**Hand-over after the visit: foldable camera quadcopter**

The customer is a brand that sells small flying gadgets online. They want a palm-sized foldable quadcopter with a camera, for beginners flying indoors. It packs into their existing 2.4 GHz controller, which doubles as its carrying case. They plan 100,000 a year.

What they need:

- Folded, it must go into the controller's pocket, which is 55 mm square and 32 mm deep.
- No more than 30 g ready to fly.
- 6 minutes of flight on a charge, and it must still climb when the battery is half empty.
- Live video of 640 by 480 to a phone over Wi-Fi.
- Recharge within 90 minutes from the USB lead they already supply, which ends in a two-pin plug of 1.25 mm pitch.
- Rooms up to 35 °C. Beginners often leave it switched on, on the table.
- Silver, to match the controller.

Returns are their main worry. Most come from broken arms and lost propellers. An open or folded arm must take a 10 N push from a finger at its motor, sideways against the end of its travel or from above. Arms must not swing by themselves in flight or in the parcel. Customers must be able to replace a propeller at home, and see which one goes where. Parcels go by air, so the battery needs a UN 38.3 test report.

The aircraft, without controller and packing, should leave the factory for 9 dollars.

The maker is a plastics moulder with its own electronics line. Its moulds open in one straight line, without side slides. Its final assembly is by hand, and nobody there solders beside a battery.

**Design reasoning**

**Into a 55 mm pocket**

The pocket decides the layout, so I start with the folded aircraft. Arms that fold down would put 7.8 mm motor pods under a body 25.1 mm high. That makes 32.9 mm, and the pocket has 32. The arms must swing flat.

Folding them in mirrored pairs puts two propellers on one flank; end to end, two of 40 mm need 80 mm. So all four arms turn the same way, like a pinwheel, and each flank takes one. This also lets one arm serve all four corners, which saves a second mould and helps the price.

The pivots stand on a 31.5 mm square and each rotor is 14.6 mm from its pivot. A swing of 110° brings the pods to 51.6 mm across the folded aircraft. With 100° it would be 56 mm, too wide. With 115° the front pod would run into the lens; at 110° it clears the barrel by about 0.3 mm.

The folded propellers form a square at one height, which limits their diameter. At 40 mm each tip passes inside its neighbour's edge; at 44 mm, with the same chord, they would touch. Open, neighbouring rotors are 52.1 mm apart, so their discs clear each other by 12 mm. The blades pass about 1.5 mm above the pivot bosses.

**Lift against weight**

The design mass is 25 g. I check the lift at 27 g, to allow for chips, wire, solder and glue. Each rotor then carries 6.75 g, or 0.066 N. Ideal hover power is 0.066^1.5 / √(2 × 1.2 × 0.00126) = 0.31 W. With a figure of merit of 0.45 and 24,000 rpm, the shaft needs 0.31 / 0.45 / 2,513 = 0.27 mN m. A brushed coreless motor of 6 by 15 mm is rated at 0.3 mN m and peaks at 0.6, so the propeller can sit directly on its shaft. A gearbox would pay only with a larger propeller, which the pocket excludes. Brushless motors would last longer, but need four three-phase controllers and a third lead through every pivot. At 9 dollars I stay with brushed ones.

I budget 8.5 W in flight. A 0.25 Ah cell at 3.7 V gives 0.925 Wh, or 6.5 minutes. A 0.20 Ah cell gives 5.2 minutes and fails. A 0.35 Ah cell adds about 2.6 g, and lift is already the scarcer quantity. At most, four motors at 0.9 A and 0.4 A of electronics draw 4 A; the cell, rated 20 C, gives 5 A.

The propellers are moulded in PA6, 0.8 mm thick at the root, 0.6 mm at the tip and 0.25 mm at the edges, so that they fill. Thinner blades would fly better. Like hands stand on the diagonals. One moulded dot marks hand A and its corners of the belly, two mark hand B.

**A pivot that stays put**

Each arm ends in a ring 2.5 mm high, which turns on a hollow 3.4 mm post of the lower shell with 0.2 mm of play. A screw from below pulls the post's end into a seat in the upper shell. The screw therefore clamps post and shell, and the ring keeps 0.2 mm of height to itself. The same four screws close the body, and none shows from above.

A steel ball and spring could hold the arm at its ends, but that is eight more loose pieces to handle. I cut a tongue out of the ring's rim instead, 1.1 mm thick, with a bump that drops into one notch when open and another when folded. The arm is acetal, which springs well and slides on ABS. The tongue stays bent by about 0.12 mm in either notch. At a stiffness of 4EI/πR³ = 15 N/mm that is 1.8 N. On the open notch's 10° flank, without friction, it holds 1.8 × 4.7 × tan 10° = 1.5 mN m, against a motor reaction of 0.6. The folded flank slopes 40° and holds about 7 mN m, some 18 times the weight of arm, motor and propeller at their 14.6 mm lever.

The stops are separate from the detent. A dog on the ring meets a web inside the upper boss at each end. A 10 N push at the motor gives 10 × 14.6 / 3.23 = 45 N on the dog, or 29 MPa over its 1.05 by 1.5 mm contact. The same push from above tips the arm over the rim of the lower boss, 4.8 mm out. The beam there, 5 by 2.5 mm less its channel for the leads, sees 98 N mm and about 25 MPa.

**Motor, leads and foot**

The motor goes up into its pod from below until it meets a lip. Its leads leave at the bottom and must climb back to the beam. With straight-opening moulds the channel has to be open underneath, so a separate cover closes it, holds the can's lower end and forms the landing foot. It snaps over a rib on the pod. Arm and cover are both acetal, which takes up little water, so the press fits on the can hold their size.

Under each ring is a chamber 1.6 mm deep where the leads lie in a free loop, 21.5 mm long. Folding draws the loop in toward the post.

**A warm stack in a small body**

The Wi-Fi board lies at the bottom, parts down, 1.5 mm above the floor, over ten belly slots. Two foam strips hold the cell 1.5 mm above it so that air can pass. The flight board lies on top on four pegs, with 2.1 mm between it and the film on the cell. The controller stops the video after a minute on the ground, or when its sensor above the cell reads 50 °C.

Both shells are ABS with 1 mm walls, moulded and sprayed silver. At this volume steel moulds pay, and posts, seats and ribs come with the shells. Cell, camera module, motors, switch, charge socket and connectors are bought.

**Assembly and repair**

Cell, Wi-Fi board and camera go into the lower shell as one stack, and the camera is glued to its cradle. The flight board follows. Each arm, complete with motor and cover, goes down its post and is plugged in; the cell is plugged in last. Of the wires, only the antennas and the Wi-Fi board's leads are soldered, to bare boards. Then come the upper shell, four screws and the propellers. For repair the same screws free the upper shell, and an arm lifts off once unplugged.

**Against the brief**

- Pocket: met, 51.6 mm square and 28.5 mm high with the blades along the flanks; 52.7 mm if two opposite propellers lie 3.5° off.
- Mass: met by calculation, 25 g, or 27 g with my allowance, against 30 g.
- Flight of 6 minutes: to be tested. The 6.5 minutes use the whole cell. Six take 92% of it, so the usable charge must be worked out; if it is less, the cell has to grow or the power to fall.
- Climb on a half-empty cell: to be tested. I expect 8 to 9 g a rotor at 3.2 V, only 1.2 to 1.3 times the weight. This is the thinnest margin here; if the lift falls short, motor or propeller must change.
- Video: the module and Wi-Fi board are chosen for 640 by 480; the link is to be tested.
- Recharge: to be tested. 0.25 Ah at 0.28 A takes 54 minutes plus the tail of the charge. The socket has two pins at 1.25 mm, for their lead.
- 35 °C room: to be tested; the cell's temperature is unknown, both in flight and left switched on. The heat it gets from the boards has to be worked out.
- Silver: open. The two shells are silver, but their shade must be matched to the controller; arms, covers and propellers are black, and the customer must be asked about that.
- 10 N on an arm: to be tested. The averages stay below yield, 25 of about 65 MPa in the acetal and 29 of about 40 in the ABS, but I expect the corners of dog and web to come near yield, and the shells keep sharp inside corners, which need radii. A hard push on the folded front arm can touch the lens, so the lens must sit further back.
- Arms staying put: to be tested, in flight and in the parcel. The calculation gives 1.5 against 0.6 mN m, but the tongue stays bent and will relax with time. I must work out what preload remains, and raise the bump if it is too little. High friction could make the open detent bind, so paint must stay off its track.
- Propeller change: not met yet. The dots show the place. Friction alone holds a propeller, and pushing one on may take 40 to 100 N with the foot on a table, which is hard for a thumb at the upper end. Pulling one off may take as much. Before release each aircraft needs one more piece, a small hand tool for both jobs, which the model still lacks. Its shape has to be worked out: it finds 1.4 mm between the pod and the hub's shoulder, and must draw the hub 3.2 mm straight up. A plain fork used as a lever won't do, because 100 N only 1 mm off centre puts about 2,000 MPa in the 0.8 mm shaft and bends it. A test must then show that the motor bears both the push and the pull. That the grip lasts, so that no propeller is lost, isn't shown either; its loss by creep is still to be calculated.
- UN 38.3: to be tested; the cell supplier must provide the report.
- 9 dollars: not costed; this needs a priced parts list. Brushed direct drive, one arm for four corners and the moulded detent serve it.
- Maker's limits: met. No moulding needs a slide, and nothing is soldered beside the cell.

design.py (build123d, millimetres) builds the pieces and their assembly, and ends with product, the parts list, where each made piece names the folder of its shop programs. Its other words: bodies: what moves as one, the first standing still; joins: how the copies of a body hold; joints: a tree, each at 0 in the pose drawn; after: joints that move first; holds_by: the pair that keeps a setting, or hand, or load; flexible: thin and springy; stops: copies that meet at the end of a range; followers: pushed along until they touch; cables: drawn only; order: each copy with the way it comes from, and how far; show: about six seconds of the product at work; limbs: a latch, tab or flap that bends as part of its piece; yearly: how many are made in a year; spec: the ratings, loads, sizes and flows of such a product; drives: what moves each axis; tools: tool points with their payload; balances: it walks, flies, swims or balances; tolerances: datums, sizes and fits that matter, by piece. Part 1 of 2:

FILE: design.py
"""Foldable mini camera quadcopter, arms open. The lens looks toward -y; the switch and the charge socket are at -x."""

import math

from build123d import *


# Layout
DIAGONAL = 45
PIVOT = 15.75  # the four pivots stand on a square of twice this
ARM_L = 14.6  # pivot to rotor
FOLD = 110  # each arm folds anticlockwise
CORNERS = {"rear left": 0, "rear right": 90, "front right": 180, "front left": 270}
BLADE_SET = {"rear left": -3.5, "rear right": 2, "front right": 1.5, "front left": 0}
WALL = 1
INSIDE_R = 0.3
DRAFT = 1
SEAM = 18  # where the shells meet

# Plan of the body, anticlockwise; each flank starts where a folded arm meets it and ends at a stop lug
WAIST, TAIL_Y, HOOD_Y, HOOD_W = 13.5, 14.2, 14.8, 8.8
SIDE_FLANK = [(15, -11), (15, -8), (WAIST, 0), (15.8, 10.8)]
REAR_FLANK = [(11, 15), (4.5, 15.1), (0, TAIL_Y), (-10.8, 16.1)]
FRONT_FLANK = [(-11, -15), (-HOOD_W / 2, -HOOD_Y), (HOOD_W / 2, -HOOD_Y), (10.8, -16.1)]
FLANKS = [SIDE_FLANK, REAR_FLANK, [(-x, -y) for x, y in SIDE_FLANK], FRONT_FLANK]

# Corners of the star's facets, in one eighth of the crown
APEX = (0, 0, 26)
VALLEY = (7.8, 0, 24)
KNEE = (8.2, 8.2, 24.3)
KNEE_SIDE_XY = (11, 6.5)
RIDGE_END = (12.4, 12.4, 21.3)
LEDGE_Z = 19
CLIFF_FOOT = (11.7, 0, LEDGE_Z)

# Hood, socket roof and rear deck
HOOD_Z = 21
ROOF_W, ROOF_X, ROOF_Z = 8.4, 13.9, 20.8
ROOF_NOTCH_W, ROOF_NOTCH_X = 2.9, 12.1
DECK_W, DECK_Y, DECK_Z = 18, 13.3, 21.6
BADGE = [(-7.7, DECK_Y), (0, 9.95), (7.7, DECK_Y)]
BADGE_H = 0.25
TAIL_W, TAIL_Z = 11.6, 16.5  # opening for the rear lamps
PORT_W, PORT_Z = 8, 13.9  # opening for the switch, with a hollow for a fingertip under it
PLUG_W, PLUG_Z = 5.2, 19.9  # opening for the charging plug
LAMP_X, LAMP_W = 5.7, 1.6  # openings for the front lamps

# Pivot bosses
BOSS_R, RIM_W, RIM_Z = 4.8, 0.8, 21.8
GEM_R, GEM_TIP_R, GEM_Z, GEM_TIP_Z = 3.65, 0.85, 21.1, 23.1
POST_D, POST_TOP, SHOULDER_R = 3.4, 18.6, 2.25  # the lower shell's post, on which the arm turns
STUD_R, BOSS_ROOM_R, BOSS_ROOM_Z = 2.55, 3.9, 20.2  # inside the upper boss: the stud that takes the post, and the dog's room
PILOT_D, PILOT_TOP = 1.12, 22  # for 1.4 mm tapping screws
SEAT_Z, CHAMBER_Z = 15.3, 13.7  # the ring's seat, and the floor of the leads' chamber under it
SCREW_D, SCREW_L, SCREW_HEAD_D, SCREW_HEAD_H, SCREW_Z = 1.4, 8, 2.7, 1.15, 13.4
CUP_Z = CHAMBER_Z - WALL
LUG_R, LUG_END = 5.9, 4.4  # carries the race and the folded arm's notch
SWEEP_PLAY = 0.1  # between the lower shell and an arm that stands on a stop
WIRE_GATE_Y, WIRE_GATE_W = 0.2, 2.4  # lets the motor leads into the body

# Belly: a box round the cell under two sloping haunches
BELLY_Z, CHINE, TUB_LEAN = 0.9, 1.8, 0.15
BOX_X, HAUNCH_Z = 12.5, 9.8
TUB_CORNER = 17.5  # from the middle to the corner walls, along the diagonals
VENTS, VENT_PITCH, VENT_W, VENT_FROM, VENT_TO = 5, 2.4, 1.2, 1, 11.2
PEG_X, PEG_Y, PEG_D, PEG_H, PILLAR_D = 11.7, 6.6, 1.1, 2.4, 1.8
PIN_Y, PIN_D = 5.1, 1.4  # the upper shell's pins bear on the board beside its holes
RIB_T, RIB_DRAFT, CRADLE_Y = 1.2, 0.6, -12

# One dot marks a propeller A and its corner of the belly, two a propeller B; in place of letters
DOTS, DOT_D, DOT_H, DOT_PITCH = {"A": 1, "B": 2}, 0.8, 0.2, 1.4
HANDS = {"rear left": "B", "rear right": "A", "front right": "B", "front left": "A"}
BLADE_DOT_R, BELLY_DOT_R = 7, 12.3

# Arm
ARM_W, ARM_WALL = 5, 0.8
CHANNEL_W, POCKET_ARC = 1.6, 120  # way of the leads along the beam and into the ring
RING_R, RING_Z, RING_TOP = 4.55, 15.4, 17.9
RING_HUB_R = 2.6
RING_PLAY = 0.2  # on the post's diameter
RACE_R = RING_R + 0.15  # the shell's wall round the ring
DOG_FROM, DOG_TO, DOG_H, DOG_PLAY = 30, 100, 1.9, 0.15  # degrees round the ring; it meets two webs of the upper boss
TONGUE_T, TONGUE_ROOT, TONGUE_TIP, TONGUE_GAP = 1.1, 108, 206, 14  # thickness, and degrees round the ring
DETENT_AT, DETENT_R = 198, 0.6
DETENT_H, DETENT_PRELOAD = 0.42, 0.22  # the bump's reach into the race and into a notch's flank; the ring's play takes 0.1 of each
OPEN_FLANK, FOLDED_FLANK = 10, 40  # degrees
NOTCH_LEAD_W, NOTCH_LEAD_H, NOTCH_LEAD_PLAY = 0.4, 0.6, 0.15  # lead-in of the open notch, and its mouth's room round the unbent bump
POD_R, POD_TOP = 3.9, 22.5
WINDOW_R, WINDOW_Z, WINDOW_ARC = 2.8, 20, 50
CATCH_R, CATCH_W, CATCH_Z = 4.45, 2, 18.65  # rib on the pod, over which the cover's clip snaps
CATCH_PLAY = 0.2  # between the catch and the clip's bar
CLIP_R, CLIP_ARC, CLIP_FOOT_Z, CLIP_TOP, CLIP_LEAN = 4.8, 58, 12.4, 19.8, 2.5
TOE_TIP, TOE_HEEL, TOE_T = 3.9, 7.2, 0.8  # the cover's toe in the channel
COVER_X, COVER_ROOT_Z, COVER_POD_Z = 5.1, 14.3, 11.5
DUCT_W, DUCT_OUT, DUCT_Z = 3.4, 5.1, 3.6
FOOT_R, FOOT_CONE_Z, CUP_GRIP = 2.4, 6, 3
BACKING_T, BACKING_GAP = 1, 2  # two ribs in the foot under the motor's brush plate, and the leads' way between them

# Coreless motor 6 x 15
MOTOR_D, MOTOR_L, SHAFT_D, SHAFT_OUT, NOSE_D = 6, 15, 0.8, 4.5, 2.2
MOTOR_Z = POD_TOP - ARM_WALL  # front face
BRUSH_PLATE_R, BRUSH_PLATE_IN = 2.5, 0.4  # it lies inside the can's rim
CAN_END_PLAY = 0.1  # between the pod's lip and the cover's shoulder and ribs
CAN_PRESS, SHAFT_PRESS = 0.06, 0.03  # interference on the diameter
POD_BORE_BAND, HUB_BORE_BAND = [-0.06, 0.02], [-0.05, 0.01]  # under and over the drawn bores

# Propeller, from the underside of its hub
PROP_R, PROP_Z = 20, 23
HUB_D, HUB_H, STEM_D, STEM_H = 4.2, 5.5, 3, 1.3
CAP_D, CAP_H = 3.7, 1
BLADE_Z, BLADE_PITCH, BLADE_CAMBER = 3.1, 22, 0.035
BLADE_T_ROOT, BLADE_T_TIP, BLADE_EDGE = 0.8, 0.6, 0.25  # the least that fills in nylon
BLADE_PLAN = [(1, 1.7), (3, 2), (6.5, 2.8), (11, 3.5), (13.5, 3.6), (17, 3.1), (19.1, 1.9)]  # radius, half chord

# Camera
LENS_Z, CAMERA_W, CAMERA_D, CAMERA_NECK_D = 16.7, 6.5, 3, 5.6
CAMERA_PLAY = 0.1  # to the hood and the window
COLLAR_D, COLLAR_L, BARREL_D, BARREL_L, GLASS_D = 7.5, 1.25, 5.9, 1.7, 2

# The camera's flex and its socket
FLEX_T, FLEX_W, FLEX_Y, FLEX_BEND_R = 0.15, 5, -12.4, 1.4
FLEX_FLARE_L, STIFFENER_L, STIFFENER_T, FLEX_GRIP = 3, 4, 0.3, 2.2
FLEX_SOCKET_Y, FLEX_SOCKET_W, FLEX_SOCKET_D, FLEX_SOCKET_H, FLEX_WAYS, FLEX_PITCH = -5.2, 13.5, 3.2, 1, 24, 0.5
FLEX_TAIL_W = FLEX_PITCH * (FLEX_WAYS + 1)

# Boards
BOARD_T = 0.8
FLIGHT_Z = 15.5
FLIGHT_SIDE = [(8.4, -12.9), (13.4, -7.9), (12.2, 0), (13.4, 7.9), (8.4, 12.9)]  # its +x edge
FLIGHT_EDGE, FLIGHT_EDGE_L = 12.85, 8  # the straight under the socket
FLIGHT_NOTCH_W, FLIGHT_NOTCH_Y = 7.4, 8.6  # for the camera and the cell's leads
LINK_NOTCH_W, LINK_NOTCH_X = 6.4, 11  # for the Wi-Fi board's leads
WIFI_Z, WIFI_W, WIFI_FRONT, WIFI_REAR = 3.4, 20, -13.1, 12.6
WIFI_NOTCH_W, WIFI_NOTCH_Y, WIFI_EAR_X, WIFI_EAR_W = 8.4, -11.7, 11.3, 7.4
WIFI_TOP, FLIGHT_TOP = WIFI_Z + BOARD_T, FLIGHT_Z + BOARD_T

# Cell 752023: the filled pouch, and in front of it the sealed end with the protection board
CELL_W, CELL_T, POUCH_L, POUCH_Y, CELL_END_L, CELL_END_T = 20, 7.5, 20, 2.9, 4.5, 3.6
CELL_PAD_L, CELL_PAD_W, CELL_PAD_T, CELL_PAD_PITCH = 16, 3, 1.5, 14  # air passes between the two strips
CELL_Z = WIFI_TOP + CELL_PAD_T
CELL_TAB_X = (-4.6, -3.6, 0, 3.6, 4.6)  # where the leads leave the protection board: plus, thermistor, minus

# Film and foam
PAD_R, FILM_T = 0.8, 0.2
INSULATOR_W, INSULATOR_L, INSULATOR_T = 6, 8, 3  # squeezed by 30 % under the flight board
BARO_AT, BARO_SIZE, BARO_PAD_W, BARO_PAD_T = (-4.3, 0), (2.5, 2, 0.95), 4, 2.5
BARO_SEAT_Z = FLIGHT_TOP + BARO_SIZE[2] + 0.7 * BARO_PAD_T

# JST ACH connectors at 1.2 mm: the plug is pushed down into its header, and the leads leave sideways
ACH_PITCH, ACH_L, ACH_H, ACH_SIDE, ACH_MOUTH = 1.2, 4.3, 1.4, 0.9, 2.3
ACH_WALL, ACH_FLOOR, ACH_BACK = 0.6, 0.2, 0.7
MOTOR_WAYS, CELL_WAYS, LINK_WAYS = 2, 5, 4
MOTOR_SOCKET_R, CELL_SOCKET_R, LINK_SOCKET_R = 12.2, 5.5, 7.9  # from the middle of the flight board
WIRE_D, CELL_WIRE_D = 0.5, 0.6
LINK_PAD_X, LINK_PAD_PITCH = 10.5, 1.4  # on the Wi-Fi board's ear
ANTENNA_PAD, WIFI_ANTENNA_PAD = (5.4, 11.4), (7.3, -12.2)

# Charge socket (two pins at 1.25 mm) and slide switch
SOCKET_X, SOCKET_W, SOCKET_D, SOCKET_H, SOCKET_PITCH = -13.1, 4.25, 4.2, 3.4, 1.25
SWITCH_X, SWITCH_L, SWITCH_D, SWITCH_H = -12.3, 6.7, 2.6, 1.4
LEVER_W, LEVER_T, LEVER_OUT, SWITCH_TRAVEL = 1.3, 0.8, 2, 1.5

UP = (Align.CENTER, Align.CENTER, Align.MIN)
DOWN = (Align.CENTER, Align.CENTER, Align.MAX)


def polar(radius, degrees):
    return radius * math.cos(math.radians(degrees)), radius * math.sin(math.radians(degrees))


def pivot(corner):
    """The frame of an open arm: on its pivot axis, x along the arm."""
    return Rot(0, 0, CORNERS[corner]) * Pos(PIVOT, PIVOT) * Rot(0, 0, DIAGONAL)


PIVOTS = [pivot(corner) for corner in CORNERS]
PEGS = [(x, y) for x in (-PEG_X, PEG_X) for y in (-PEG_Y, PEG_Y)]
BUMP_AT = polar(RACE_R + DETENT_H - DETENT_R, DETENT_AT)


def socket_place(radius, degrees):
    """The frame of a header on the flight board: its leads leave along x, away from the board's middle."""
    return Rot(0, 0, degrees) * Pos(radius, 0, FLIGHT_TOP)


MOTOR_SOCKETS = {corner: socket_place(MOTOR_SOCKET_R, turn + DIAGONAL) for corner, turn in CORNERS.items()}
CELL_SOCKET, LINK_SOCKET = socket_place(CELL_SOCKET_R, -90), socket_place(LINK_SOCKET_R, 0)


def cut_back(end, inner):
    """Where a flank's last edge meets the tub's corner wall."""
    a, b = (abs(x) + abs(y) for x, y in (end, inner))
    return Vector(end) + (Vector(inner) - Vector(end)) * ((a - TUB_CORNER * math.sqrt(2)) / (a - b))


def body_plan(z, inset=0, corner_walls=False):
    points = []
    for a, b, c, d in FLANKS:
        points += [cut_back(a, b), Vector(b), Vector(c), cut_back(d, c)] if corner_walls else map(Vector, (a, b, c, d))
    inward = [Vector(0, 0, 1).cross(p - points[i - 1]).normalized() for i, p in enumerate(points)]
    mitres = [(m + n) / (1 + m.dot(n)) for m, n in zip(inward, inward[1:] + inward[:1])]
    with BuildSketch(Plane.XY.offset(z)) as plan:
        Polygon(*[p + mitre * inset for p, mitre in zip(points, mitres)], align=None)
    return plan.sketch


def sector(inner, outer, start, end, z):
    with BuildSketch(Plane.XY.offset(z)) as shape:
        with BuildLine():
            a, b = (CenterArc((0, 0), r, start, end - start) for r in (inner, outer))
            Line(a @ 0, b @ 0)
            Line(a @ 1, b @ 1)
        make_face()
    return shape.sketch


def turned(*profile):
    """A body of revolution about z from (radius, z) points; a third number rounds that corner."""
    with BuildPart() as body:
        with BuildSketch(Plane.XZ) as section:
            Polygon(*[p[:2] for p in profile], align=None)
            for r, z, rounding in (p for p in profile if len(p) == 3):
                fillet(section.vertices().sort_by_distance((r, z))[0], rounding)
        revolve(axis=Axis.Z)
    return body.part


def facet(a, b, c):
    normal = (Vector(b) - Vector(a)).cross(Vector(c) - Vector(a))
    return Plane(a, z_dir=normal if normal.Z > 0 else -normal)


def star(inset=0):
    """The faceted crown above the seam; with an inset, the room inside it."""
    plan, top = body_plan(SEAM, inset), facet(APEX, VALLEY, KNEE)
    knee_side = tuple(top.intersect(Axis((*KNEE_SIDE_XY, 0), (0, 0, 1))))
    facets = [(APEX, VALLEY, KNEE), (KNEE, knee_side, RIDGE_END), (VALLEY, knee_side, CLIFF_FOOT)]
    with BuildPart() as point:
        with Locations((0, 0, SEAM)):
            Box(2 * PIVOT, 2 * PIVOT, APEX[2], align=Align.MIN)
        for corners in facets + [[(y, x, z) for x, y, z in f] for f in facets]:
            split(bisect_by=facet(*corners).offset(-inset), keep=Keep.BOTTOM)
    with BuildPart() as crown:
        with PolarLocations(0, 4):
            add(point.part)
        extrude(plan, APEX[2], dir=(0, 0, 1), mode=Mode.INTERSECT)
    return crown.part


def pivot_boss():
    """Round boss with a beaded rim and an eight-sided pyramid."""
    bead_z, top_r = RIM_Z - RIM_W / 2, BOSS_R - 0.05
    with BuildPart() as boss:
        with BuildSketch(Plane.XZ):
            with BuildLine():
                Polyline((top_r - RIM_W, bead_z), (top_r - RIM_W - 0.05, GEM_Z), (0, GEM_Z), (0, SEAM), (BOSS_R, SEAM), (top_r, bead_z))
                ThreePointArc((top_r, bead_z), (top_r - RIM_W / 2, RIM_Z), (top_r - RIM_W, bead_z))
            make_face()
        revolve(axis=Axis.Z)
        for z, radius in ((GEM_Z, GEM_R), (GEM_TIP_Z, GEM_TIP_R)):
            with BuildSketch(Plane.XY.offset(z)):
                RegularPolygon(radius, 8)
        loft(ruled=True)
    return boss.part


def lens_window():
    """The hole for the camera's neck; below the seam it runs straight up, so that the camera drops in."""
    radius = CAMERA_NECK_D / 2 + CAMERA_PLAY
    with BuildPart() as window:
        with BuildSketch(Plane.XZ.offset(HOOD_Y - WALL - 0.5)):
            with Locations((0, LENS_Z)):
                Circle(radius)
                Rectangle(2 * radius, SEAM - LENS_Z, align=(Align.CENTER, Align.MIN))
        extrude(amount=WALL + 1)
    return window.part


def socket_window():
    with BuildPart() as window:
        with BuildSketch(Plane.YZ.offset(-ROOF_X - 0.5)):
            with Locations((0, SEAM)):
                Trapezoid(PLUG_W, PLUG_Z - SEAM, 85, align=(Align.CENTER, Align.MIN))
        extrude(amount=6.5)
    return window.part


def crown_room():
    """The room under the star, the hood and the rear deck."""
    under_star = star(WALL)
    with BuildPart() as room:
        add(under_star)
        with Locations((0, DECK_Y - WALL - 0.1, SEAM)):
            Box(TAIL_W + 2 * WALL, 5, 2.9, align=(Align.CENTER, Align.MIN, Align.MIN), mode=Mode.SUBTRACT)
            Box(TAIL_W + 2 * WALL, 5, DECK_Z - WALL - SEAM, align=(Align.CENTER, Align.MAX, Align.MIN))
        with Locations((0, -HOOD_Y + WALL, SEAM)):
            Box(CAMERA_W + 0.3, 6, LENS_Z + CAMERA_W / 2 + CAMERA_PLAY - SEAM, align=(Align.CENTER, Align.MIN, Align.MIN))
    return room.part


def boss_room():
    """Inside an upper boss: the dog's room with a web at each end of its swing, the post's seat and the screw's pilot."""
    groove = turned((STUD_R, SEAM), (BOSS_ROOM_R, SEAM), (BOSS_ROOM_R - 0.04, BOSS_ROOM_Z, INSIDE_R), (STUD_R + 0.04, BOSS_ROOM_Z, INSIDE_R))
    seat_r, pilot_r = POST_D / 2 + 0.05, PILOT_D / 2
    seat = turned((0, SEAM), (seat_r + 0.1, SEAM), (seat_r, SEAM + 0.1), (seat_r, POST_TOP), (pilot_r + 0.2, POST_TOP), (pilot_r, POST_TOP + 0.2), (pilot_r, PILOT_TOP), (0, PILOT_TOP))
    with BuildPart() as room:
        add(groove)
        for turn, side in ((DOG_FROM, Align.MAX), (DOG_TO + FOLD, Align.MIN)):
            with Locations(Location((0, 0, SEAM), (0, 0, turn))):
                Box(BOSS_R, 1.2 * WALL, RIM_Z - SEAM, align=(Align.MIN, side, Align.MIN), mode=Mode.SUBTRACT)
        add(seat)
    return room.part


def make_upper_shell():
    crown, room, boss, windows = star(), crown_room(), pivot_boss(), [lens_window(), socket_window()]
    mid_wall, dog_room, seat_r = star(WALL / 2), boss_room(), BARO_PAD_W / 2
    pad_seat = turned((seat_r - 0.85, BARO_SEAT_Z), (seat_r, BARO_SEAT_Z), (seat_r + 0.07, APEX[2]), (seat_r - 0.92, APEX[2]))
    with BuildPart() as pins:
        with Locations((0, 0, FLIGHT_TOP + 0.05)):
            with GridLocations(2 * PEG_X, 2 * PIN_Y, 2, 2):
                Cone(PIN_D / 2, PIN_D / 2 + 0.15, 8, align=UP)
        with Locations(BARO_AT):
            add(pad_seat)
        add(mid_wall, mode=Mode.INTERSECT)
        with Locations((0, 0, FLIGHT_TOP + 0.05)):
            with GridLocations(2 * PEG_X, 2 * PIN_Y, 2, 2):
                Cone(PIN_D / 2, PIN_D / 2 + 0.045, 2.4, align=UP)
    with BuildPart() as shell:
        add(crown)
        extrude(body_plan(SEAM), LEDGE_Z - SEAM, dir=(0, 0, 1))
        with Locations((0, DECK_Y, SEAM)):
            Box(TAIL_W, 3, 2, align=(Align.CENTER, Align.MIN, Align.MIN), mode=Mode.SUBTRACT)
        # camera hood, socket roof and rear deck
        with BuildSketch(Plane.XY.offset(SEAM)):
            with Locations((0, -HOOD_Y + 3)):
                RectangleRounded(HOOD_W, 6, 0.5)
        extrude(amount=HOOD_Z - SEAM, taper=DRAFT)
        with BuildSketch(Plane.XY.offset(SEAM)):
            with Locations((-ROOF_X + 2, 0)):
                Rectangle(4, ROOF_W)
        extrude(amount=ROOF_Z - SEAM, taper=DRAFT)
        with BuildSketch(Plane.XY.offset(SEAM)):
            with Locations((0, DECK_Y - 2.5)):
                Rectangle(DECK_W, 5)
        extrude(amount=DECK_Z - SEAM, taper=DRAFT)
        with BuildSketch(Plane.XY.offset(DECK_Z)):
            Polygon(*[(x, y - 0.1) for x, y in BADGE], align=None)
        extrude(amount=BADGE_H, dir=(0, 0, 1))
        add(room, mode=Mode.SUBTRACT)
        add(windows, mode=Mode.SUBTRACT)
        with Locations((-ROOF_NOTCH_X, 0, SEAM)):
            Box(3, ROOF_NOTCH_W, 3, align=(Align.MAX, Align.CENTER, Align.MIN), mode=Mode.SUBTRACT)
        # pivot bosses
        with Locations(*PIVOTS):
            add(boss)
            add(dog_room, mode=Mode.SUBTRACT)
        # pins that keep the flight board on its pegs, and the ring that the barometer's pad is stuck to
        add(pins.part)
    return shell.part


def tub(inset=0):
    """The lower shell's body, with haunches, a chamfered belly and the hollow under the switch; with an inset, the room inside it."""
    mitre, chine_z, box_x = inset * math.tan(math.pi / 8), BELLY_Z + CHINE, BOX_X - inset
    rows = [(BELLY_Z + inset, CHINE + TUB_LEAN + mitre), (chine_z + mitre, TUB_LEAN + inset), (SEAM, inset)]
    sections = [body_plan(z, lean, corner_walls=True) for z, lean in rows]
    side = [(box_x - 0.1 - chine_z, mitre), (box_x - 0.1, chine_z + mitre), (box_x, HAUNCH_Z + mitre), (box_x + 10, HAUNCH_Z + mitre + 10)]
    with BuildPart() as body:
        loft(sections, ruled=True)
        with BuildSketch(Plane.XZ):
            Polygon(*side, *[(-x, z) for x, z in side[::-1]], align=None)
        extrude(amount=2 * PIVOT, both=True, mode=Mode.INTERSECT)
        with BuildSketch(Plane.XY.offset(HAUNCH_Z + mitre)):
            with Locations((-box_x, 0)):
                Rectangle(5, PORT_W - 0.5 + 2 * inset, align=(Align.MAX, Align.CENTER))
        extrude(amount=PORT_Z - HAUNCH_Z - mitre, taper=DRAFT, mode=Mode.SUBTRACT)
    return body.part


def detent_notch(slope, way):
    """A notch for a bump on the x axis, which climbs out anticlockwise (way 1) or clockwise over an even slope. The bump rests on that flank and never reaches the floor."""
    tip = RACE_R + DETENT_H - DETENT_PRELOAD
    rest, floor, brink, back = tip + DETENT_R * (1 / math.cos(math.radians(slope)) - 1), tip + 0.08, RING_R, -way * 9
    flank = [polar(r, way * math.degrees((rest - r) / RACE_R / math.tan(math.radians(slope)))) for r in (floor, (floor + brink) / 2, brink)]
    with BuildPart() as notch:
        with BuildSketch(Plane.XY.offset(SEAT_Z)):
            with BuildLine():
                ThreePointArc(*flank)
                Polyline(flank[-1], (RING_R - 1, 0), polar(RING_R - 0.5, back), polar(floor - 0.1, back), polar(floor, 2 * back / 3), flank[0])
            make_face()
        extrude(amount=SEAM - SEAT_Z, dir=(0, 0, 1))
    return notch.part


def ring_room():
    """What an arm sweeps in the lower shell, with the race and its notches, and under it the chamber and the gate of the leads."""
    half, out = ARM_W / 2 + SWEEP_PLAY, LUG_R + 1
    swept = [[(0, -w), (out, -w), polar(out + 2, FOLD / 3), polar(out + 2, 2 * FOLD / 3), Vector(out, w).rotate(Axis.Z, FOLD), Vector(0, w).rotate(Axis.Z, FOLD)] for w in (half, half + 0.04)]
    narrow_r, mouth_r = BOSS_R - 0.95, DETENT_R + NOTCH_LEAD_PLAY
    race = turned((0, CHAMBER_Z), (narrow_r - 0.03, CHAMBER_Z, INSIDE_R), (narrow_r, SEAT_Z), (RACE_R, SEAT_Z), (RACE_R + 0.025, SEAM), (0, SEAM))
    wide = turned((0, CHAMBER_Z), (RACE_R - 0.03, CHAMBER_Z, INSIDE_R), (RACE_R, SEAT_Z), (0, SEAT_Z))
    notches = [Rot(0, 0, DETENT_AT) * detent_notch(OPEN_FLANK, 1), Rot(0, 0, DETENT_AT + FOLD) * detent_notch(FOLDED_FLANK, -1)]
    with BuildPart() as room:
        add(wide)
        with BuildSketch(Plane.XY.offset(SEAT_Z)):
            with Locations((LUG_END - 1.3, 0)):
                Rectangle(2 * LUG_R, LUG_R, align=Align.MAX)
        extrude(amount=CHAMBER_Z - SEAT_Z, taper=DRAFT, mode=Mode.INTERSECT)
        for z, corners in zip((SEAT_Z, SEAM), swept):
            with BuildSketch(Plane.XY.offset(z)):
                Polygon(*corners, align=None)
        loft(ruled=True)
        add([race, *notches])
        # a lead-in bends the tongue as the open arm goes down its post
        with Locations((*BUMP_AT, SEAM)):
            Cone(mouth_r - NOTCH_LEAD_W, mouth_r, NOTCH_LEAD_H, align=DOWN)
        with BuildSketch(Plane.YZ.offset(-SHOULDER_R - 0.5)):
            with Locations((WIRE_GATE_Y, CHAMBER_Z)):
                Trapezoid(WIRE_GATE_W, SEAM - CHAMBER_Z, 90 + DRAFT, align=(Align.CENTER, Align.MIN))
        extrude(amount=-4)
    return room.part


def screw_hole():
    """Through a post, with a well for the screw's head."""
    well_r, hole_r = SCREW_HEAD_D / 2 + 0.12, SCREW_D / 2 + 0.05
    return turned((0, CUP_Z - WALL), (well_r + 0.05, CUP_Z - WALL), (well_r, SCREW_Z), (hole_r, SCREW_Z), (hole_r + 0.05, POST_TOP), (0, POST_TOP))


def lower_boss():
    """The cup under an arm's ring, and the lug that widens it on one side."""
    head_z, post_r = SCREW_Z - SCREW_HEAD_H - 0.1, SCREW_HEAD_D / 2 + WALL
    cup = turned((0, head_z), (post_r, head_z), (post_r + 0.9, CUP_Z), (BOSS_R - 0.5, CUP_Z), (BOSS_R - 0.05, CUP_Z + 0.5), (BOSS_R, SEAM), (0, SEAM))
    lug = turned((0, CUP_Z), (LUG_R - 0.7, CUP_Z), (LUG_R - 0.08, CUP_Z + 0.6), (LUG_R, SEAM), (0, SEAM))
    with BuildPart() as boss:
        add(lug)
        with BuildSketch(Plane.XY.offset(SEAM)):
            with Locations((LUG_END, -ARM_W / 2)):
                Rectangle(2 * LUG_R, LUG_R, align=Align.MAX)
        extrude(amount=CUP_Z - SEAM, taper=RIB_DRAFT, mode=Mode.INTERSECT)
        add(cup)
        with Locations(Rot(0, 0, FOLD) * Pos(LUG_END, ARM_W / 2, SEAT_Z - WALL)):  # ends the flank beside the folded arm
            Box(1.5, 1.5, SEAM - SEAT_Z + WALL, align=(Align.MAX, Align.MIN, Align.MIN))
    return boss.part


def rim_notches():
    """Openings for the socket and the switch, the rear lamps and the two front lamps."""
    notches = [(-WAIST, 0, 4, PORT_W, PORT_Z), (0, TAIL_Y, TAIL_W, 4, TAIL_Z), *[(x, -HOOD_Y, LAMP_W, 3, TAIL_Z) for x in (-LAMP_X, LAMP_X)]]
    with BuildPart() as cut:
        for x, y, length, width, sill in notches:
            with BuildSketch(Plane.XY.offset(SEAM)):
                with Locations((x, y)):
                    Rectangle(length, width)
            extrude(amount=sill - SEAM, taper=3)
    return cut.part


def vents():
    """Slots in the belly, under the Wi-Fi board; they run up into the chamfer, and so stay open over a table."""
    with BuildPart() as slots:
        with BuildSketch(Plane.XY.offset(BELLY_Z)):
            with GridLocations(VENT_FROM + VENT_TO, VENT_PITCH, 2, VENTS):
                SlotOverall(VENT_TO - VENT_FROM, VENT_W)
        extrude(amount=CHINE + WALL, taper=-DRAFT)
    return slots.part


def make_lower_shell():
    outside, inside, boss, sweep_room, window = tub(), tub(WALL), lower_boss(), ring_room(), lens_window()
    floor, notches, slots, hole, post_r = BELLY_Z + WALL, rim_notches(), vents(), screw_hole(), POST_D / 2
    post = turned((0, CHAMBER_Z), (SHOULDER_R + 0.03, CHAMBER_Z), (SHOULDER_R, SEAT_Z), (post_r, SEAT_Z), (post_r, POST_TOP - 0.3), (post_r - 0.25, POST_TOP), (0, POST_TOP))
    pillar = turned((0, floor), (PILLAR_D / 2 + 0.14, floor), (PILLAR_D / 2, FLIGHT_Z), (PEG_D / 2, FLIGHT_Z), (PEG_D / 2 - 0.02, FLIGHT_Z + PEG_H - 0.6), (PEG_D / 4, FLIGHT_Z + PEG_H), (0, FLIGHT_Z + PEG_H))
    with BuildPart() as fittings:
        # pillars with pointed pegs, which the flight board finds before it meets its foam
        with Locations(*PEGS):
            add(pillar)
        # stepped ribs that carry and centre the Wi-Fi board
        for x, z in ((WIFI_W / 2 - 0.8, WIFI_Z), (WIFI_W / 2 + 0.1, WIFI_TOP)):
            with BuildSketch(Plane.XY.offset(floor)):
                with GridLocations(2 * x + 3, 2 * PEG_Y, 2, 2):
                    Rectangle(3, RIB_T - 0.15)
            extrude(amount=z - floor, taper=RIB_DRAFT)
        # the camera's cradle, which also stops the cell and the Wi-Fi board
        with BuildSketch(Plane.XY.offset(floor)):
            with Locations((0, CRADLE_Y + 0.1)):
                with GridLocations(CAMERA_W, 0, 2, 1):
                    Rectangle(RIB_T, 3, align=(Align.CENTER, Align.MAX))
        extrude(amount=LENS_Z - CAMERA_W / 2 - floor, taper=RIB_DRAFT)
        add(inside, mode=Mode.INTERSECT)
    with BuildPart() as shell:
        add(outside)
        # shoulders, and on them the lower bosses with their posts
        with BuildSketch(Plane.XY.offset(SEAM)):
            with Locations(*[p * Pos(-BOSS_R + 0.2, 0) for p in PIVOTS]):
                Rectangle(2, 8)
            add(body_plan(0), mode=Mode.INTERSECT)
        extrude(amount=CUP_Z - SEAM, taper=DRAFT)
        with Locations(*PIVOTS):
            add(boss)
        add(inside, mode=Mode.SUBTRACT)
        with Locations(*PIVOTS):
            add(sweep_room, mode=Mode.SUBTRACT)
            add(post)
            add(hole, mode=Mode.SUBTRACT)
        # openings for lens, socket, switch, lamps and air
        add(window, mode=Mode.SUBTRACT)
        add(notches, mode=Mode.SUBTRACT)
        add(slots, mode=Mode.SUBTRACT)
        add(fittings.part)
        for corner, turn in CORNERS.items():
            with Locations(Rot(0, 0, turn + DIAGONAL) * Pos(BELLY_DOT_R, 0, BELLY_Z)):
                with GridLocations(0, DOT_PITCH, 1, DOTS[HANDS[corner]]):
                    Cylinder(DOT_D / 2, DOT_H, align=DOWN)
    return shell.part


def pod_bore():
    """The can's seat in the pod, with a tapered lead-in from below."""
    r = (MOTOR_D - CAN_PRESS) / 2
    return turned((0, RING_Z), (r + 0.3, RING_Z), (r, RING_Z + 0.4), (r, MOTOR_Z), (0, MOTOR_Z))


def wire_channel():
    """From the pod along the underside of the beam, and clockwise into the ring; under the dog, hub and rim are solid."""
    pocket = sector(RING_HUB_R, RING_R - ARM_WALL, -POCKET_ARC, 0, 0)
    with BuildPart() as channel:
        with BuildSketch(Plane.XY.offset(RING_Z)) as way:
            add(pocket)
            Rectangle(ARM_L, CHANNEL_W, align=(Align.MIN, Align.CENTER))
            Circle(RING_HUB_R, mode=Mode.SUBTRACT)
            fillet(way.vertices().sort_by_distance((RING_R - ARM_WALL, -CHANNEL_W / 2))[0], 1)
        extrude(amount=RING_TOP - ARM_WALL - RING_Z)
    return channel.part


def make_arm():
    """Ring, beam and pod, along x."""
    height, rim_r, bore_r = RING_TOP - RING_Z, RING_R - TONGUE_T, (POST_D + RING_PLAY) / 2
    pod = turned((0, RING_Z), (POD_R, RING_Z), (POD_R - 0.07, POD_TOP - 0.3), (POD_R - 0.35, POD_TOP), (0, POD_TOP))
    ring_bore = turned((0, RING_Z), (bore_r + 0.1, RING_Z), (bore_r, RING_Z + 0.3), (bore_r, RING_TOP), (0, RING_TOP))
    catch = turned((0, RING_Z), (CATCH_R, RING_Z), (CATCH_R - 0.03, CATCH_Z), (0, CATCH_Z))
    window = sector(WINDOW_R, POD_R + 1, 45 - WINDOW_ARC / 2, 45 + WINDOW_ARC / 2, WINDOW_Z)
    dog = sector(STUD_R + DOG_PLAY, BOSS_ROOM_R - DOG_PLAY, DOG_FROM, DOG_TO, RING_TOP)
    bore, channel, slit = pod_bore(), wire_channel(), sector(RING_HUB_R, rim_r, TONGUE_ROOT, TONGUE_TIP + TONGUE_GAP, 0)
    with BuildPart() as rib:
        with BuildSketch(Plane.XY.offset(RING_Z)):
            Rectangle(CATCH_R + 1, CATCH_W, align=(Align.MIN, Align.CENTER))
        extrude(amount=CATCH_Z - RING_Z, taper=CLIP_LEAN)
        add(catch, mode=Mode.INTERSECT)
    with BuildPart() as arm:
        # beam and ring, with the detent's bump and the dog
        with Locations((ARM_L / 2, 0, RING_Z)):
            Box(ARM_L, ARM_W, height, align=UP)
        fillet(arm.edges().filter_by(Axis.X).group_by(Axis.Z)[-1], 0.4)
        with Locations((0, 0, RING_Z)):
            Cylinder(RING_R, height, align=UP)
            with Locations(BUMP_AT):
                Cylinder(DETENT_R, height, align=UP)
        extrude(dog, DOG_H, dir=(0, 0, 1))
        chamfer(arm.edges().group_by(Axis.Z)[-1], 0.3)
        add(ring_bore, mode=Mode.SUBTRACT)
        # pod with its catch and four windows
        with Locations((ARM_L, 0)):
            add([pod, rib.part])
        for turn in range(0, 360, 90):
            extrude(Pos(ARM_L, 0) * Rot(0, 0, turn) * window, POD_TOP - WINDOW_Z, dir=(0, 0, 1), mode=Mode.SUBTRACT)
        with Locations((ARM_L, 0)):
            add(bore, mode=Mode.SUBTRACT)
            Cylinder(NOSE_D / 2 + 0.3, POD_TOP, align=UP, mode=Mode.SUBTRACT)
        add(channel, mode=Mode.SUBTRACT)
        # slots that free the detent's tongue
        with BuildSketch(Plane.XY.offset(RING_Z)) as slot:
            add(slit)
            fillet(slot.vertices().sort_by(Axis.Y)[-2:], 0.4)
        extrude(amount=height, dir=(0, 0, 1), mode=Mode.SUBTRACT)
        extrude(sector((RING_HUB_R + rim_r) / 2, RING_R + 1, TONGUE_TIP, TONGUE_TIP + TONGUE_GAP, RING_Z), height, dir=(0, 0, 1), mode=Mode.SUBTRACT)
    return arm.part


def cover_web(width, root_x, root_z, pod_z):
    """The wedge under the arm's beam."""
    with BuildPart() as web:
        with BuildSketch(Plane.XY.offset(RING_Z)):
            with Locations((root_x, 0)):
                Rectangle(ARM_L - root_x, width, align=(Align.MIN, Align.CENTER))
        extrude(amount=-6, taper=DRAFT)
        split(bisect_by=facet((COVER_X, 0, root_z), (COVER_X, 1, root_z), (ARM_L - POD_R, 0, pod_z)), keep=Keep.TOP)
    return web.part


def cover_duct(inset):
    """The rib that the leads climb in, beside the can."""
    with BuildPart() as duct:
        with BuildSketch(Plane.XY.offset(RING_Z)):
            with Locations((ARM_L, 0)):
                Rectangle(DUCT_OUT - inset, DUCT_W - 2 * inset, align=(Align.MAX, Align.CENTER))
        extrude(amount=1 - RING_Z, taper=0.6)
        low = facet((ARM_L - DUCT_OUT, 0, DUCT_Z + 1.6), (ARM_L - DUCT_OUT, 1, DUCT_Z + 1.6), (ARM_L - FOOT_R, 0, DUCT_Z - 1.4))
        split(bisect_by=low.offset(inset), keep=Keep.TOP)
    return duct.part


def clip_inside():
    """What lies inside the cover's clip, about the motor's axis: it leans away from the pod, and opens at the top to ride onto the catch."""
    lead_z, lean = CLIP_TOP - 0.7, math.tan(math.radians(CLIP_LEAN))
    return turned((0, RING_Z), (POD_R, RING_Z), (POD_R + lean * (lead_z - RING_Z), lead_z), (CATCH_R + 0.05, CLIP_TOP), (0, CLIP_TOP))


def cover_clip():
    """Two legs up the outside of the pod, and a bar across them."""
    plan = sector(MOTOR_D / 2 + 0.3, CLIP_R, -CLIP_ARC / 2, CLIP_ARC / 2, 0)
    heel = turned((0, CLIP_FOOT_Z), (POD_R - 0.2, CLIP_FOOT_Z), (CLIP_R + 0.3, CLIP_FOOT_Z + 2.5), (CLIP_R + 0.3, CLIP_TOP), (0, CLIP_TOP))
    inside = clip_inside()
    with BuildPart() as clip:
        with BuildSketch(Plane.XY.offset(CLIP_TOP)) as top:
            add(plan)
            fillet(top.vertices().sort_by(Axis.X)[-2:], INSIDE_R)
        extrude(amount=CLIP_TOP - CLIP_FOOT_Z, dir=(0, 0, -1), taper=RIB_DRAFT)
        add(heel, mode=Mode.INTERSECT)
        add(inside, mode=Mode.SUBTRACT)
        with BuildSketch(Plane.YZ):
            with Locations((0, CATCH_Z + CATCH_PLAY)):
                Trapezoid(CATCH_W + 0.15, CATCH_Z - CLIP_FOOT_Z + 1, 90 + RIB_DRAFT, align=(Align.CENTER, Align.MIN), rotation=180)
        extrude(amount=CLIP_R + 1, mode=Mode.SUBTRACT)
    return clip.part


def cover_backing(can_z):
    """Two ribs across the foot. They back the motor's brush plate when a propeller is pressed on."""
    top, tip_r, wall_r = can_z + BRUSH_PLATE_IN, BRUSH_PLATE_R - 0.2, POD_R - ARM_WALL
    bounds = turned((0, ARM_WALL / 2), (FOOT_R - ARM_WALL / 2, ARM_WALL / 2), (wall_r, can_z - 1.2), (wall_r, can_z), (tip_r + 0.05, can_z), (tip_r, top), (0, top))
    with BuildPart() as ribs:
        with BuildSketch(Plane.XY.offset(top)):
            Rectangle(BACKING_T, 2 * POD_R)
            Rectangle(BACKING_T, BACKING_GAP, mode=Mode.SUBTRACT)
        extrude(amount=-top, taper=-RIB_DRAFT)
        add(bounds, mode=Mode.INTERSECT)
    return ribs.part


def make_arm_cover():
    r, can_z = (MOTOR_D - CAN_PRESS) / 2, MOTOR_Z - MOTOR_L - CAN_END_PLAY
    cup = turned((0, 0), (FOOT_R - 0.6, 0), (FOOT_R, 0.6), (POD_R - 0.09, FOOT_CONE_Z), (POD_R, RING_Z), (0, RING_Z))
    room = turned((0, ARM_WALL), (FOOT_R - ARM_WALL, ARM_WALL, INSIDE_R), (r - 0.3, can_z - 1.2), (r - 0.3, can_z), (r, can_z), (r, can_z + CUP_GRIP), (r + 0.06, can_z + CUP_GRIP + 0.3), (r + 0.115, RING_Z), (0, RING_Z))
    toe = [(TOE_TIP, RING_Z), (COVER_X + 0.3, RING_Z), (COVER_X + 0.3, COVER_ROOT_Z + 0.3), (TOE_HEEL, COVER_ROOT_Z - 0.6), (TOE_HEEL - 0.05, RING_Z + TOE_T), (TOE_TIP + 0.05, RING_Z + TOE_T)]
    web, duct, duct_room, clip = cover_web(ARM_W, COVER_X, COVER_ROOT_Z, COVER_POD_Z), cover_duct(0), cover_duct(ARM_WALL), cover_clip()
    web_room, backing = cover_web(ARM_W - 2 * ARM_WALL, COVER_X + 0.6, COVER_ROOT_Z + 0.9, COVER_POD_Z + 0.9), cover_backing(can_z)
    with BuildPart() as cover:
        add(web)
        add(duct)
        add(web_room, mode=Mode.SUBTRACT)
        with Locations((ARM_L, 0)):
            add([cup, clip])
            add(room, mode=Mode.SUBTRACT)
        add(duct_room, mode=Mode.SUBTRACT)
        with Locations((ARM_L, 0)):
            add(backing)
        # the toe keeps the cover in line and the leads in the channel; it reaches over the lower boss, which holds this end up
        with BuildSketch(Plane.XZ):
            Polygon(*toe, align=None)
        extrude(amount=CHANNEL_W / 2 - 0.1, both=True)
    return cover.part


def blade_height(r, y):
    """The blade's middle surface, for a propeller that turns anticlockwise: a helix, eased toward the hub, with camber."""
    return BLADE_Z + y * BLADE_PITCH / (2 * math.pi * math.hypot(r, 5.5)) - BLADE_CAMBER * y * y


def blade_section(r, half):
    thick = BLADE_T_ROOT + (BLADE_T_TIP - BLADE_T_ROOT) * r / PROP_R
    with BuildSketch(Plane.YZ.offset(r)) as section:
        with BuildLine():
            top, under = (ThreePointArc(*[(y, blade_height(r, y) + side * t / 2) for y, t in ((-half, BLADE_EDGE), (0, thick), (half, BLADE_EDGE))]) for side in (1, -1))
            Line(top @ 0, under @ 0)
            Line(top @ 1, under @ 1)
        make_face()
    return section.sketch


def propeller(dots):
    """Turns anticlockwise, seen from above."""
    sections = [blade_section(r, half + 0.15) for r, half in BLADE_PLAN[:-1]] + [blade_section(PROP_R + 0.5, BLADE_PLAN[-1][1] + 0.1)]
    with BuildPart() as blade:
        loft(sections)
        with BuildSketch():
            with BuildLine():
                edge = Spline(*BLADE_PLAN[1:], (PROP_R, 0), *[(r, -half) for r, half in BLADE_PLAN[:0:-1]])
                root_r, root_half = BLADE_PLAN[0]
                Polyline(edge @ 1, (root_r + 0.1, -root_half), (root_r + 0.1, root_half), edge @ 0)
            make_face()
        extrude(amount=HUB_H, dir=(0, 0, 1), mode=Mode.INTERSECT)
        with Locations((BLADE_DOT_R, 0, BLADE_Z)):
            with GridLocations(DOT_PITCH, 0, dots, 1):
                Cylinder(DOT_D / 2, BLADE_T_ROOT / 2 + DOT_H, align=UP)
    with BuildPart() as whole:
        with BuildSketch(Plane.XZ) as hub:
            Polygon((0, 0), (STEM_D / 2, 0), (STEM_D / 2 + 0.1, STEM_H - 0.4), (HUB_D / 2, STEM_H), (HUB_D / 2, HUB_H - CAP_H - 0.2), (CAP_D / 2, HUB_H - CAP_H), (CAP_D / 2 - 0.05, HUB_H), (0, HUB_H), align=None)
            fillet(hub.vertices().group_by(Axis.Y)[-1].sort_by(Axis.X)[-1], 0.7)
        revolve(axis=Axis.Z)
        with PolarLocations(0, 2):
            add(blade.part)
        bore_r, depth = (SHAFT_D - SHAFT_PRESS) / 2, MOTOR_Z + SHAFT_OUT - PROP_Z
        add(turned((0, 0), (bore_r + 0.25, 0), (bore_r, 0.3), (bore_r, depth), (0, depth)), mode=Mode.SUBTRACT)
    return whole.part


def make_propeller_a():
    """Turns clockwise, seen from above."""
    other = propeller(DOTS["A"])
    with BuildPart() as mirrored:
        add(other)
        mirror(about=Plane.XZ, mode=Mode.REPLACE)
    return mirrored.part


def make_propeller_b():
    return propeller(DOTS["B"])


def make_motor_can():
    with BuildPart() as can:
        Cylinder(MOTOR_D / 2, MOTOR_L, align=DOWN)
        fillet(can.edges().group_by(Axis.Z)[-1], 0.3)
        Cylinder(NOSE_D / 2, 0.5, align=UP)
        with Locations((0, 0, -MOTOR_L)):
            Cylinder(BRUSH_PLATE_R, BRUSH_PLATE_IN, align=UP, mode=Mode.SUBTRACT)  # the brush plate lies inside the rim
        with Locations((0, 0, 0.5)):
            Hole(SHAFT_D / 2 + 0.03, MOTOR_L - 1.5)
    return can.part


def make_motor_shaft():
    with BuildPart() as shaft:
        with Locations((0, 0, SHAFT_OUT)):
            Cylinder(SHAFT_D / 2, SHAFT_OUT + MOTOR_L - 3, align=DOWN)
        chamfer(shaft.edges().group_by(Axis.Z)[-1], 0.1)
    return shaft.part


def flight_outline():
    left = [(-x, y) for x, y in FLIGHT_SIDE[::-1]]
    with BuildSketch() as outline:
        Polygon(*FLIGHT_SIDE, *left[:2], (-FLIGHT_EDGE, FLIGHT_EDGE_L / 2), (-FLIGHT_EDGE, -FLIGHT_EDGE_L / 2), *left[3:], align=None)
        with Locations((0, -FLIGHT_NOTCH_Y)):
            RectangleRounded(FLIGHT_NOTCH_W, 6, 0.6, align=(Align.CENTER, Align.MAX), mode=Mode.SUBTRACT)
        with Locations((LINK_NOTCH_X, 0)):
            RectangleRounded(3, LINK_NOTCH_W, 0.6, align=(Align.MIN, Align.CENTER), mode=Mode.SUBTRACT)
    return outline.sketch


def make_flight_board():
    outline = flight_outline()
    with BuildPart() as board:
        extrude(outline, BOARD_T, dir=(0, 0, 1))
        with Locations(*PEGS):
            Hole(PEG_D / 2 + 0.1)
    return board.part


def wifi_outline():
    """Seen from its parts' side, which faces down: the ear for the leads is at -x."""
    with BuildSketch() as outline:
        with Locations((0, WIFI_FRONT)):
            RectangleRounded(WIFI_W, WIFI_REAR - WIFI_FRONT, 0.8, align=(Align.CENTER, Align.MIN))
        with Locations((-WIFI_EAR_X, 0)):
            RectangleRounded(3, WIFI_EAR_W, 0.6, align=(Align.MIN, Align.CENTER))
        fillet([v for v in outline.vertices() if abs(v.X + WIFI_W / 2) < 0.01 and abs(v.Y) < WIFI_EAR_W], 0.6)
        with Locations((0, WIFI_NOTCH_Y)):
            RectangleRounded(WIFI_NOTCH_W, 3, 0.6, align=(Align.CENTER, Align.MAX), mode=Mode.SUBTRACT)
    return outline.sketch


def make_wifi_board():
    outline = wifi_outline()
    with BuildPart() as board:
        extrude(outline, BOARD_T, dir=(0, 0, 1))
    return board.part

def make_flex_socket():
    """Low socket for a 24-way flex at 0.5 mm, hanging under the Wi-Fi board; its mouth is at y = 0."""
    with BuildPart() as socket:
        Box(FLEX_SOCKET_W, FLEX_SOCKET_D, FLEX_SOCKET_H, align=(Align.CENTER, Align.MIN, Align.MAX))
        with Locations((0, 0, -FLEX_SOCKET_H / 2)):
            Box(FLEX_TAIL_W, FLEX_GRIP, STIFFENER_T - 0.02, align=(Align.CENTER, Align.MIN, Align.CENTER), mode=Mode.SUBTRACT)
    return socket.part


def make_camera():
    """Along z from the hood's front face: square holder, neck, collar and threaded barrel."""
    tip = COLLAR_L + BARREL_L
    with BuildPart() as camera:
        with Locations((0, 0, -WALL - CAMERA_PLAY)):
            Box(CAMERA_W, CAMERA_W, CAMERA_D, align=DOWN)
            Cylinder(CAMERA_NECK_D / 2, WALL + 2 * CAMERA_PLAY, align=UP)
        add(turned((0, CAMERA_PLAY), (COLLAR_D / 2, CAMERA_PLAY), (COLLAR_D / 2, COLLAR_L - 0.15), (COLLAR_D / 2 - 0.15, COLLAR_L), (BARREL_D / 2, COLLAR_L), (BARREL_D / 2, tip - 0.4), (BARREL_D / 2 - 0.3, tip), (1.9, tip), (GLASS_D / 2, tip - 0.6), (GLASS_D / 2, tip - 1.1), (0, tip - 1.1)))
        with Locations(*[(0, 0, COLLAR_L + 0.25 + 0.35 * i) for i in range(3)]):
            Torus(BARREL_D / 2, 0.11, mode=Mode.SUBTRACT)
        with Locations((0, 0, tip)):
            with PolarLocations(BARREL_D / 2, 4, 45):
                Box(1.1, 1.2, 0.5, align=DOWN, mode=Mode.SUBTRACT)  # notches for the focusing key
    return camera.part


def make_camera_lens():
    with BuildPart() as lens:
        with Locations((0, 0, COLLAR_L + BARREL_L - 1.1)):
            Cylinder(GLASS_D / 2, 0.5, align=UP)
        fillet(lens.edges().group_by(Axis.Z)[-1], 0.3)
    return lens.part


def make_camera_flex():
    """In the aircraft's frame: from the back of the holder round the cell's end and under the Wi-Fi board, where it flares to its stiffened tail."""
    back_y, top_z, tail_z = -HOOD_Y + WALL + CAMERA_PLAY + CAMERA_D - FLEX_T / 2, LENS_Z - CAMERA_W / 2, WIFI_Z - FLEX_SOCKET_H / 2
    end_y = FLEX_SOCKET_Y + FLEX_GRIP
    wide_y, neck_y = end_y - STIFFENER_L, end_y - STIFFENER_L - FLEX_FLARE_L
    with BuildPart() as flex:
        with BuildLine(Plane.YZ) as way:
            FilletPolyline((back_y, top_z), (back_y, top_z - 1), (FLEX_Y, top_z - 3), (FLEX_Y, tail_z), (neck_y, tail_z), radius=FLEX_BEND_R)
        with BuildSketch(Plane.XY.offset(top_z)):
            with Locations((0, back_y)):
                Rectangle(FLEX_W, FLEX_T)
        sweep(path=way.wire())
        with BuildSketch(Plane.XY.offset(tail_z)):
            Polygon((-FLEX_W / 2, neck_y), (FLEX_W / 2, neck_y), (FLEX_TAIL_W / 2, wide_y), (-FLEX_TAIL_W / 2, wide_y), align=None)
        extrude(amount=FLEX_T / 2, both=True)
        with Locations((0, wide_y, tail_z)):
            Box(FLEX_TAIL_W, STIFFENER_L, STIFFENER_T, align=(Align.CENTER, Align.MIN, Align.CENTER))
    return flex.part


def make_cell():
    with BuildPart() as cell:
        Box(CELL_W, POUCH_L, CELL_T, align=UP)
        fillet(cell.edges(), 1)
    return cell.part


def make_cell_protection():
    with BuildPart() as end:
        with Locations((0, -(POUCH_L + CELL_END_L) / 2, 0.5)):
            Box(CELL_W, CELL_END_L, CELL_END_T, align=UP)
        fillet(end.faces().sort_by(Axis.Y)[0].edges(), 0.5)
    return end.part


def cut_pad(width, length, thickness):
    with BuildPart() as pad:
        with BuildSketch():
            RectangleRounded(width, length, PAD_R)
        extrude(amount=thickness)
    return pad.part


def make_cell_pad():
    """Foam tape, adhesive on both sides."""
    return cut_pad(CELL_PAD_L, CELL_PAD_W, CELL_PAD_T)


def make_cell_film():
    """Covers the whole top of the pouch, under the flight board's parts."""
    return cut_pad(CELL_W, POUCH_L, FILM_T)


def make_insulator():
    return cut_pad(INSULATOR_W, INSULATOR_L, INSULATOR_T)


def make_barometer_pad():
    """Open-cell foam, adhesive on top only: its bare face lies on the sensor, so air reaches the port, and light and draught don't."""
    return cut_pad(BARO_PAD_W, BARO_PAD_W, BARO_PAD_T)


def make_barometer():
    with BuildPart() as sensor:
        Box(*BARO_SIZE, align=UP)
        with Locations((0.6, 0.4, BARO_SIZE[2])):
            Hole(0.15, 0.3)
    return sensor.part


def ach_plug_body(ways, play=0):
    """An ACH housing: its shoulders take a pull on the leads and let it in one way round only."""
    width = ways * ACH_PITCH + 2 * (ACH_SIDE - ACH_WALL) + 2 * play
    with BuildPart() as body:
        with Locations((ACH_MOUTH, 0, ACH_FLOOR)):
            Box(ACH_L - ACH_BACK + play, width, ACH_H - ACH_FLOOR, align=(Align.MAX, Align.CENTER, Align.MIN))
        with Locations((0, 0, ACH_FLOOR)):
            Box(1 + 2 * play, width + ACH_WALL, ACH_H - ACH_FLOOR, align=UP)
    return body.part


def ach_blades(ways, thickness):
    with BuildPart() as blades:
        with Locations((-0.5, 0, ACH_FLOOR)):
            with GridLocations(0, ACH_PITCH, 1, ways):
                Box(1, thickness, 0.7, align=UP)
    return blades.part


def ach_socket(ways):
    pocket, blades = ach_plug_body(ways, 0.04), ach_blades(ways, 0.2)
    with BuildPart() as socket:
        with Locations((ACH_MOUTH, 0)):
            Box(ACH_L, ways * ACH_PITCH + 2 * ACH_SIDE, ACH_H, align=(Align.MAX, Align.CENTER, Align.MIN))
        add(pocket, mode=Mode.SUBTRACT)
        add(blades)
    return socket.part


def ach_plug(ways):
    """Its sprung contacts grip the header's blades."""
    body, contacts = ach_plug_body(ways), ach_blades(ways, 0.17)
    with BuildPart() as plug:
        add(body)
        add(contacts, mode=Mode.SUBTRACT)
        with BuildSketch(Plane.YZ.offset(ACH_MOUTH)):
            with Locations((0, (ACH_FLOOR + ACH_H) / 2)):
                with GridLocations(ACH_PITCH, 0, ways, 1):
                    Rectangle(0.8, 0.8)
        extrude(amount=-1.2, mode=Mode.SUBTRACT)
    return plug.part


def make_motor_socket():
    return ach_socket(MOTOR_WAYS)


def make_motor_plug():
    return ach_plug(MOTOR_WAYS)


def make_cell_socket():
    return ach_socket(CELL_WAYS)


def make_cell_plug():
    return ach_plug(CELL_WAYS)


def make_link_socket():
    return ach_socket(LINK_WAYS)


def make_link_plug():
    return ach_plug(LINK_WAYS)


def make_charge_socket():
    """Side-entry header for a two-pin 1.25 mm plug; its mouth is at x = 0."""
    with BuildPart() as socket:
        Box(SOCKET_D, SOCKET_W, SOCKET_H, align=(Align.MIN, Align.CENTER, Align.MIN))
        with Locations((SOCKET_D / 2, 0)):
            Box(2.6, 7.6, 1.6, align=UP)  # solder ears
        with Locations((0, 0, 0.45)):
            Box(SOCKET_D - 1, SOCKET_W - 0.9, SOCKET_H - 0.9, align=(Align.MIN, Align.CENTER, Align.MIN), mode=Mode.SUBTRACT)
        with Locations((0.9, 0, SOCKET_H)):
            Box(0.7, 1, 1, mode=Mode.SUBTRACT)  # window for the plug's catch
        with Locations(*[(0.9, y, 1.3) for y in (-SOCKET_PITCH / 2, SOCKET_PITCH / 2)]):
            Box(SOCKET_D - 1.5, 0.3, 0.5, align=(Align.MIN, Align.CENTER, Align.CENTER))
    return socket.part


def make_switch_body():
    """Hangs under the board; its front is at x = 0."""
    with BuildPart() as body:
        Box(SWITCH_D, SWITCH_L, SWITCH_H, align=(Align.MIN, Align.CENTER, Align.MAX))
        with Locations((0, 0, -SWITCH_H / 2)):
            Box(SWITCH_D - 0.5, LEVER_W + SWITCH_TRAVEL, LEVER_T + 0.1, align=(Align.MIN, Align.CENTER, Align.CENTER), mode=Mode.SUBTRACT)
            with Locations((SWITCH_D / 2, 0)):
                Box(SWITCH_D - 1, 2 * LEVER_W + SWITCH_TRAVEL + 0.2, LEVER_T + 0.1, mode=Mode.SUBTRACT)
    return body.part


def make_switch_lever():
    with BuildPart() as lever:
        with Locations((-LEVER_OUT, 0, -SWITCH_H / 2)):
            Box(LEVER_OUT + 1, LEVER_W, LEVER_T, align=(Align.MIN, Align.CENTER, Align.CENTER))
        fillet(lever.edges().filter_by(Axis.Z).group_by(Axis.X)[0], 0.3)
        with Locations((SWITCH_D / 2, 0, -SWITCH_H / 2)):
            Box(SWITCH_D - 1.1, 2 * LEVER_W, LEVER_T)
    return lever.part


def make_screw():
    """Pan-head tapping screw with a cross recess."""
    with BuildPart() as screw:
        add(turned((0, -SCREW_L), (0.15, -SCREW_L), (SCREW_D / 2, 1.1 - SCREW_L), (SCREW_D / 2, 0), (SCREW_HEAD_D / 2, 0), (SCREW_HEAD_D / 2, 0.65), (0.95, SCREW_HEAD_H), (0, SCREW_HEAD_H)))
        with Locations((0, 0, SCREW_HEAD_H)):
            with PolarLocations(0, 2, 0, 180):
                Box(1.5, 0.35, 0.7, align=DOWN, mode=Mode.SUBTRACT)
    return screw.part


def motor_place(corner):
    return pivot(corner) * Pos(ARM_L, 0, MOTOR_Z)


def propeller_place(corner):
    return pivot(corner) * Pos(ARM_L, 0, PROP_Z) * Rot(0, 0, 90 + BLADE_SET[corner])
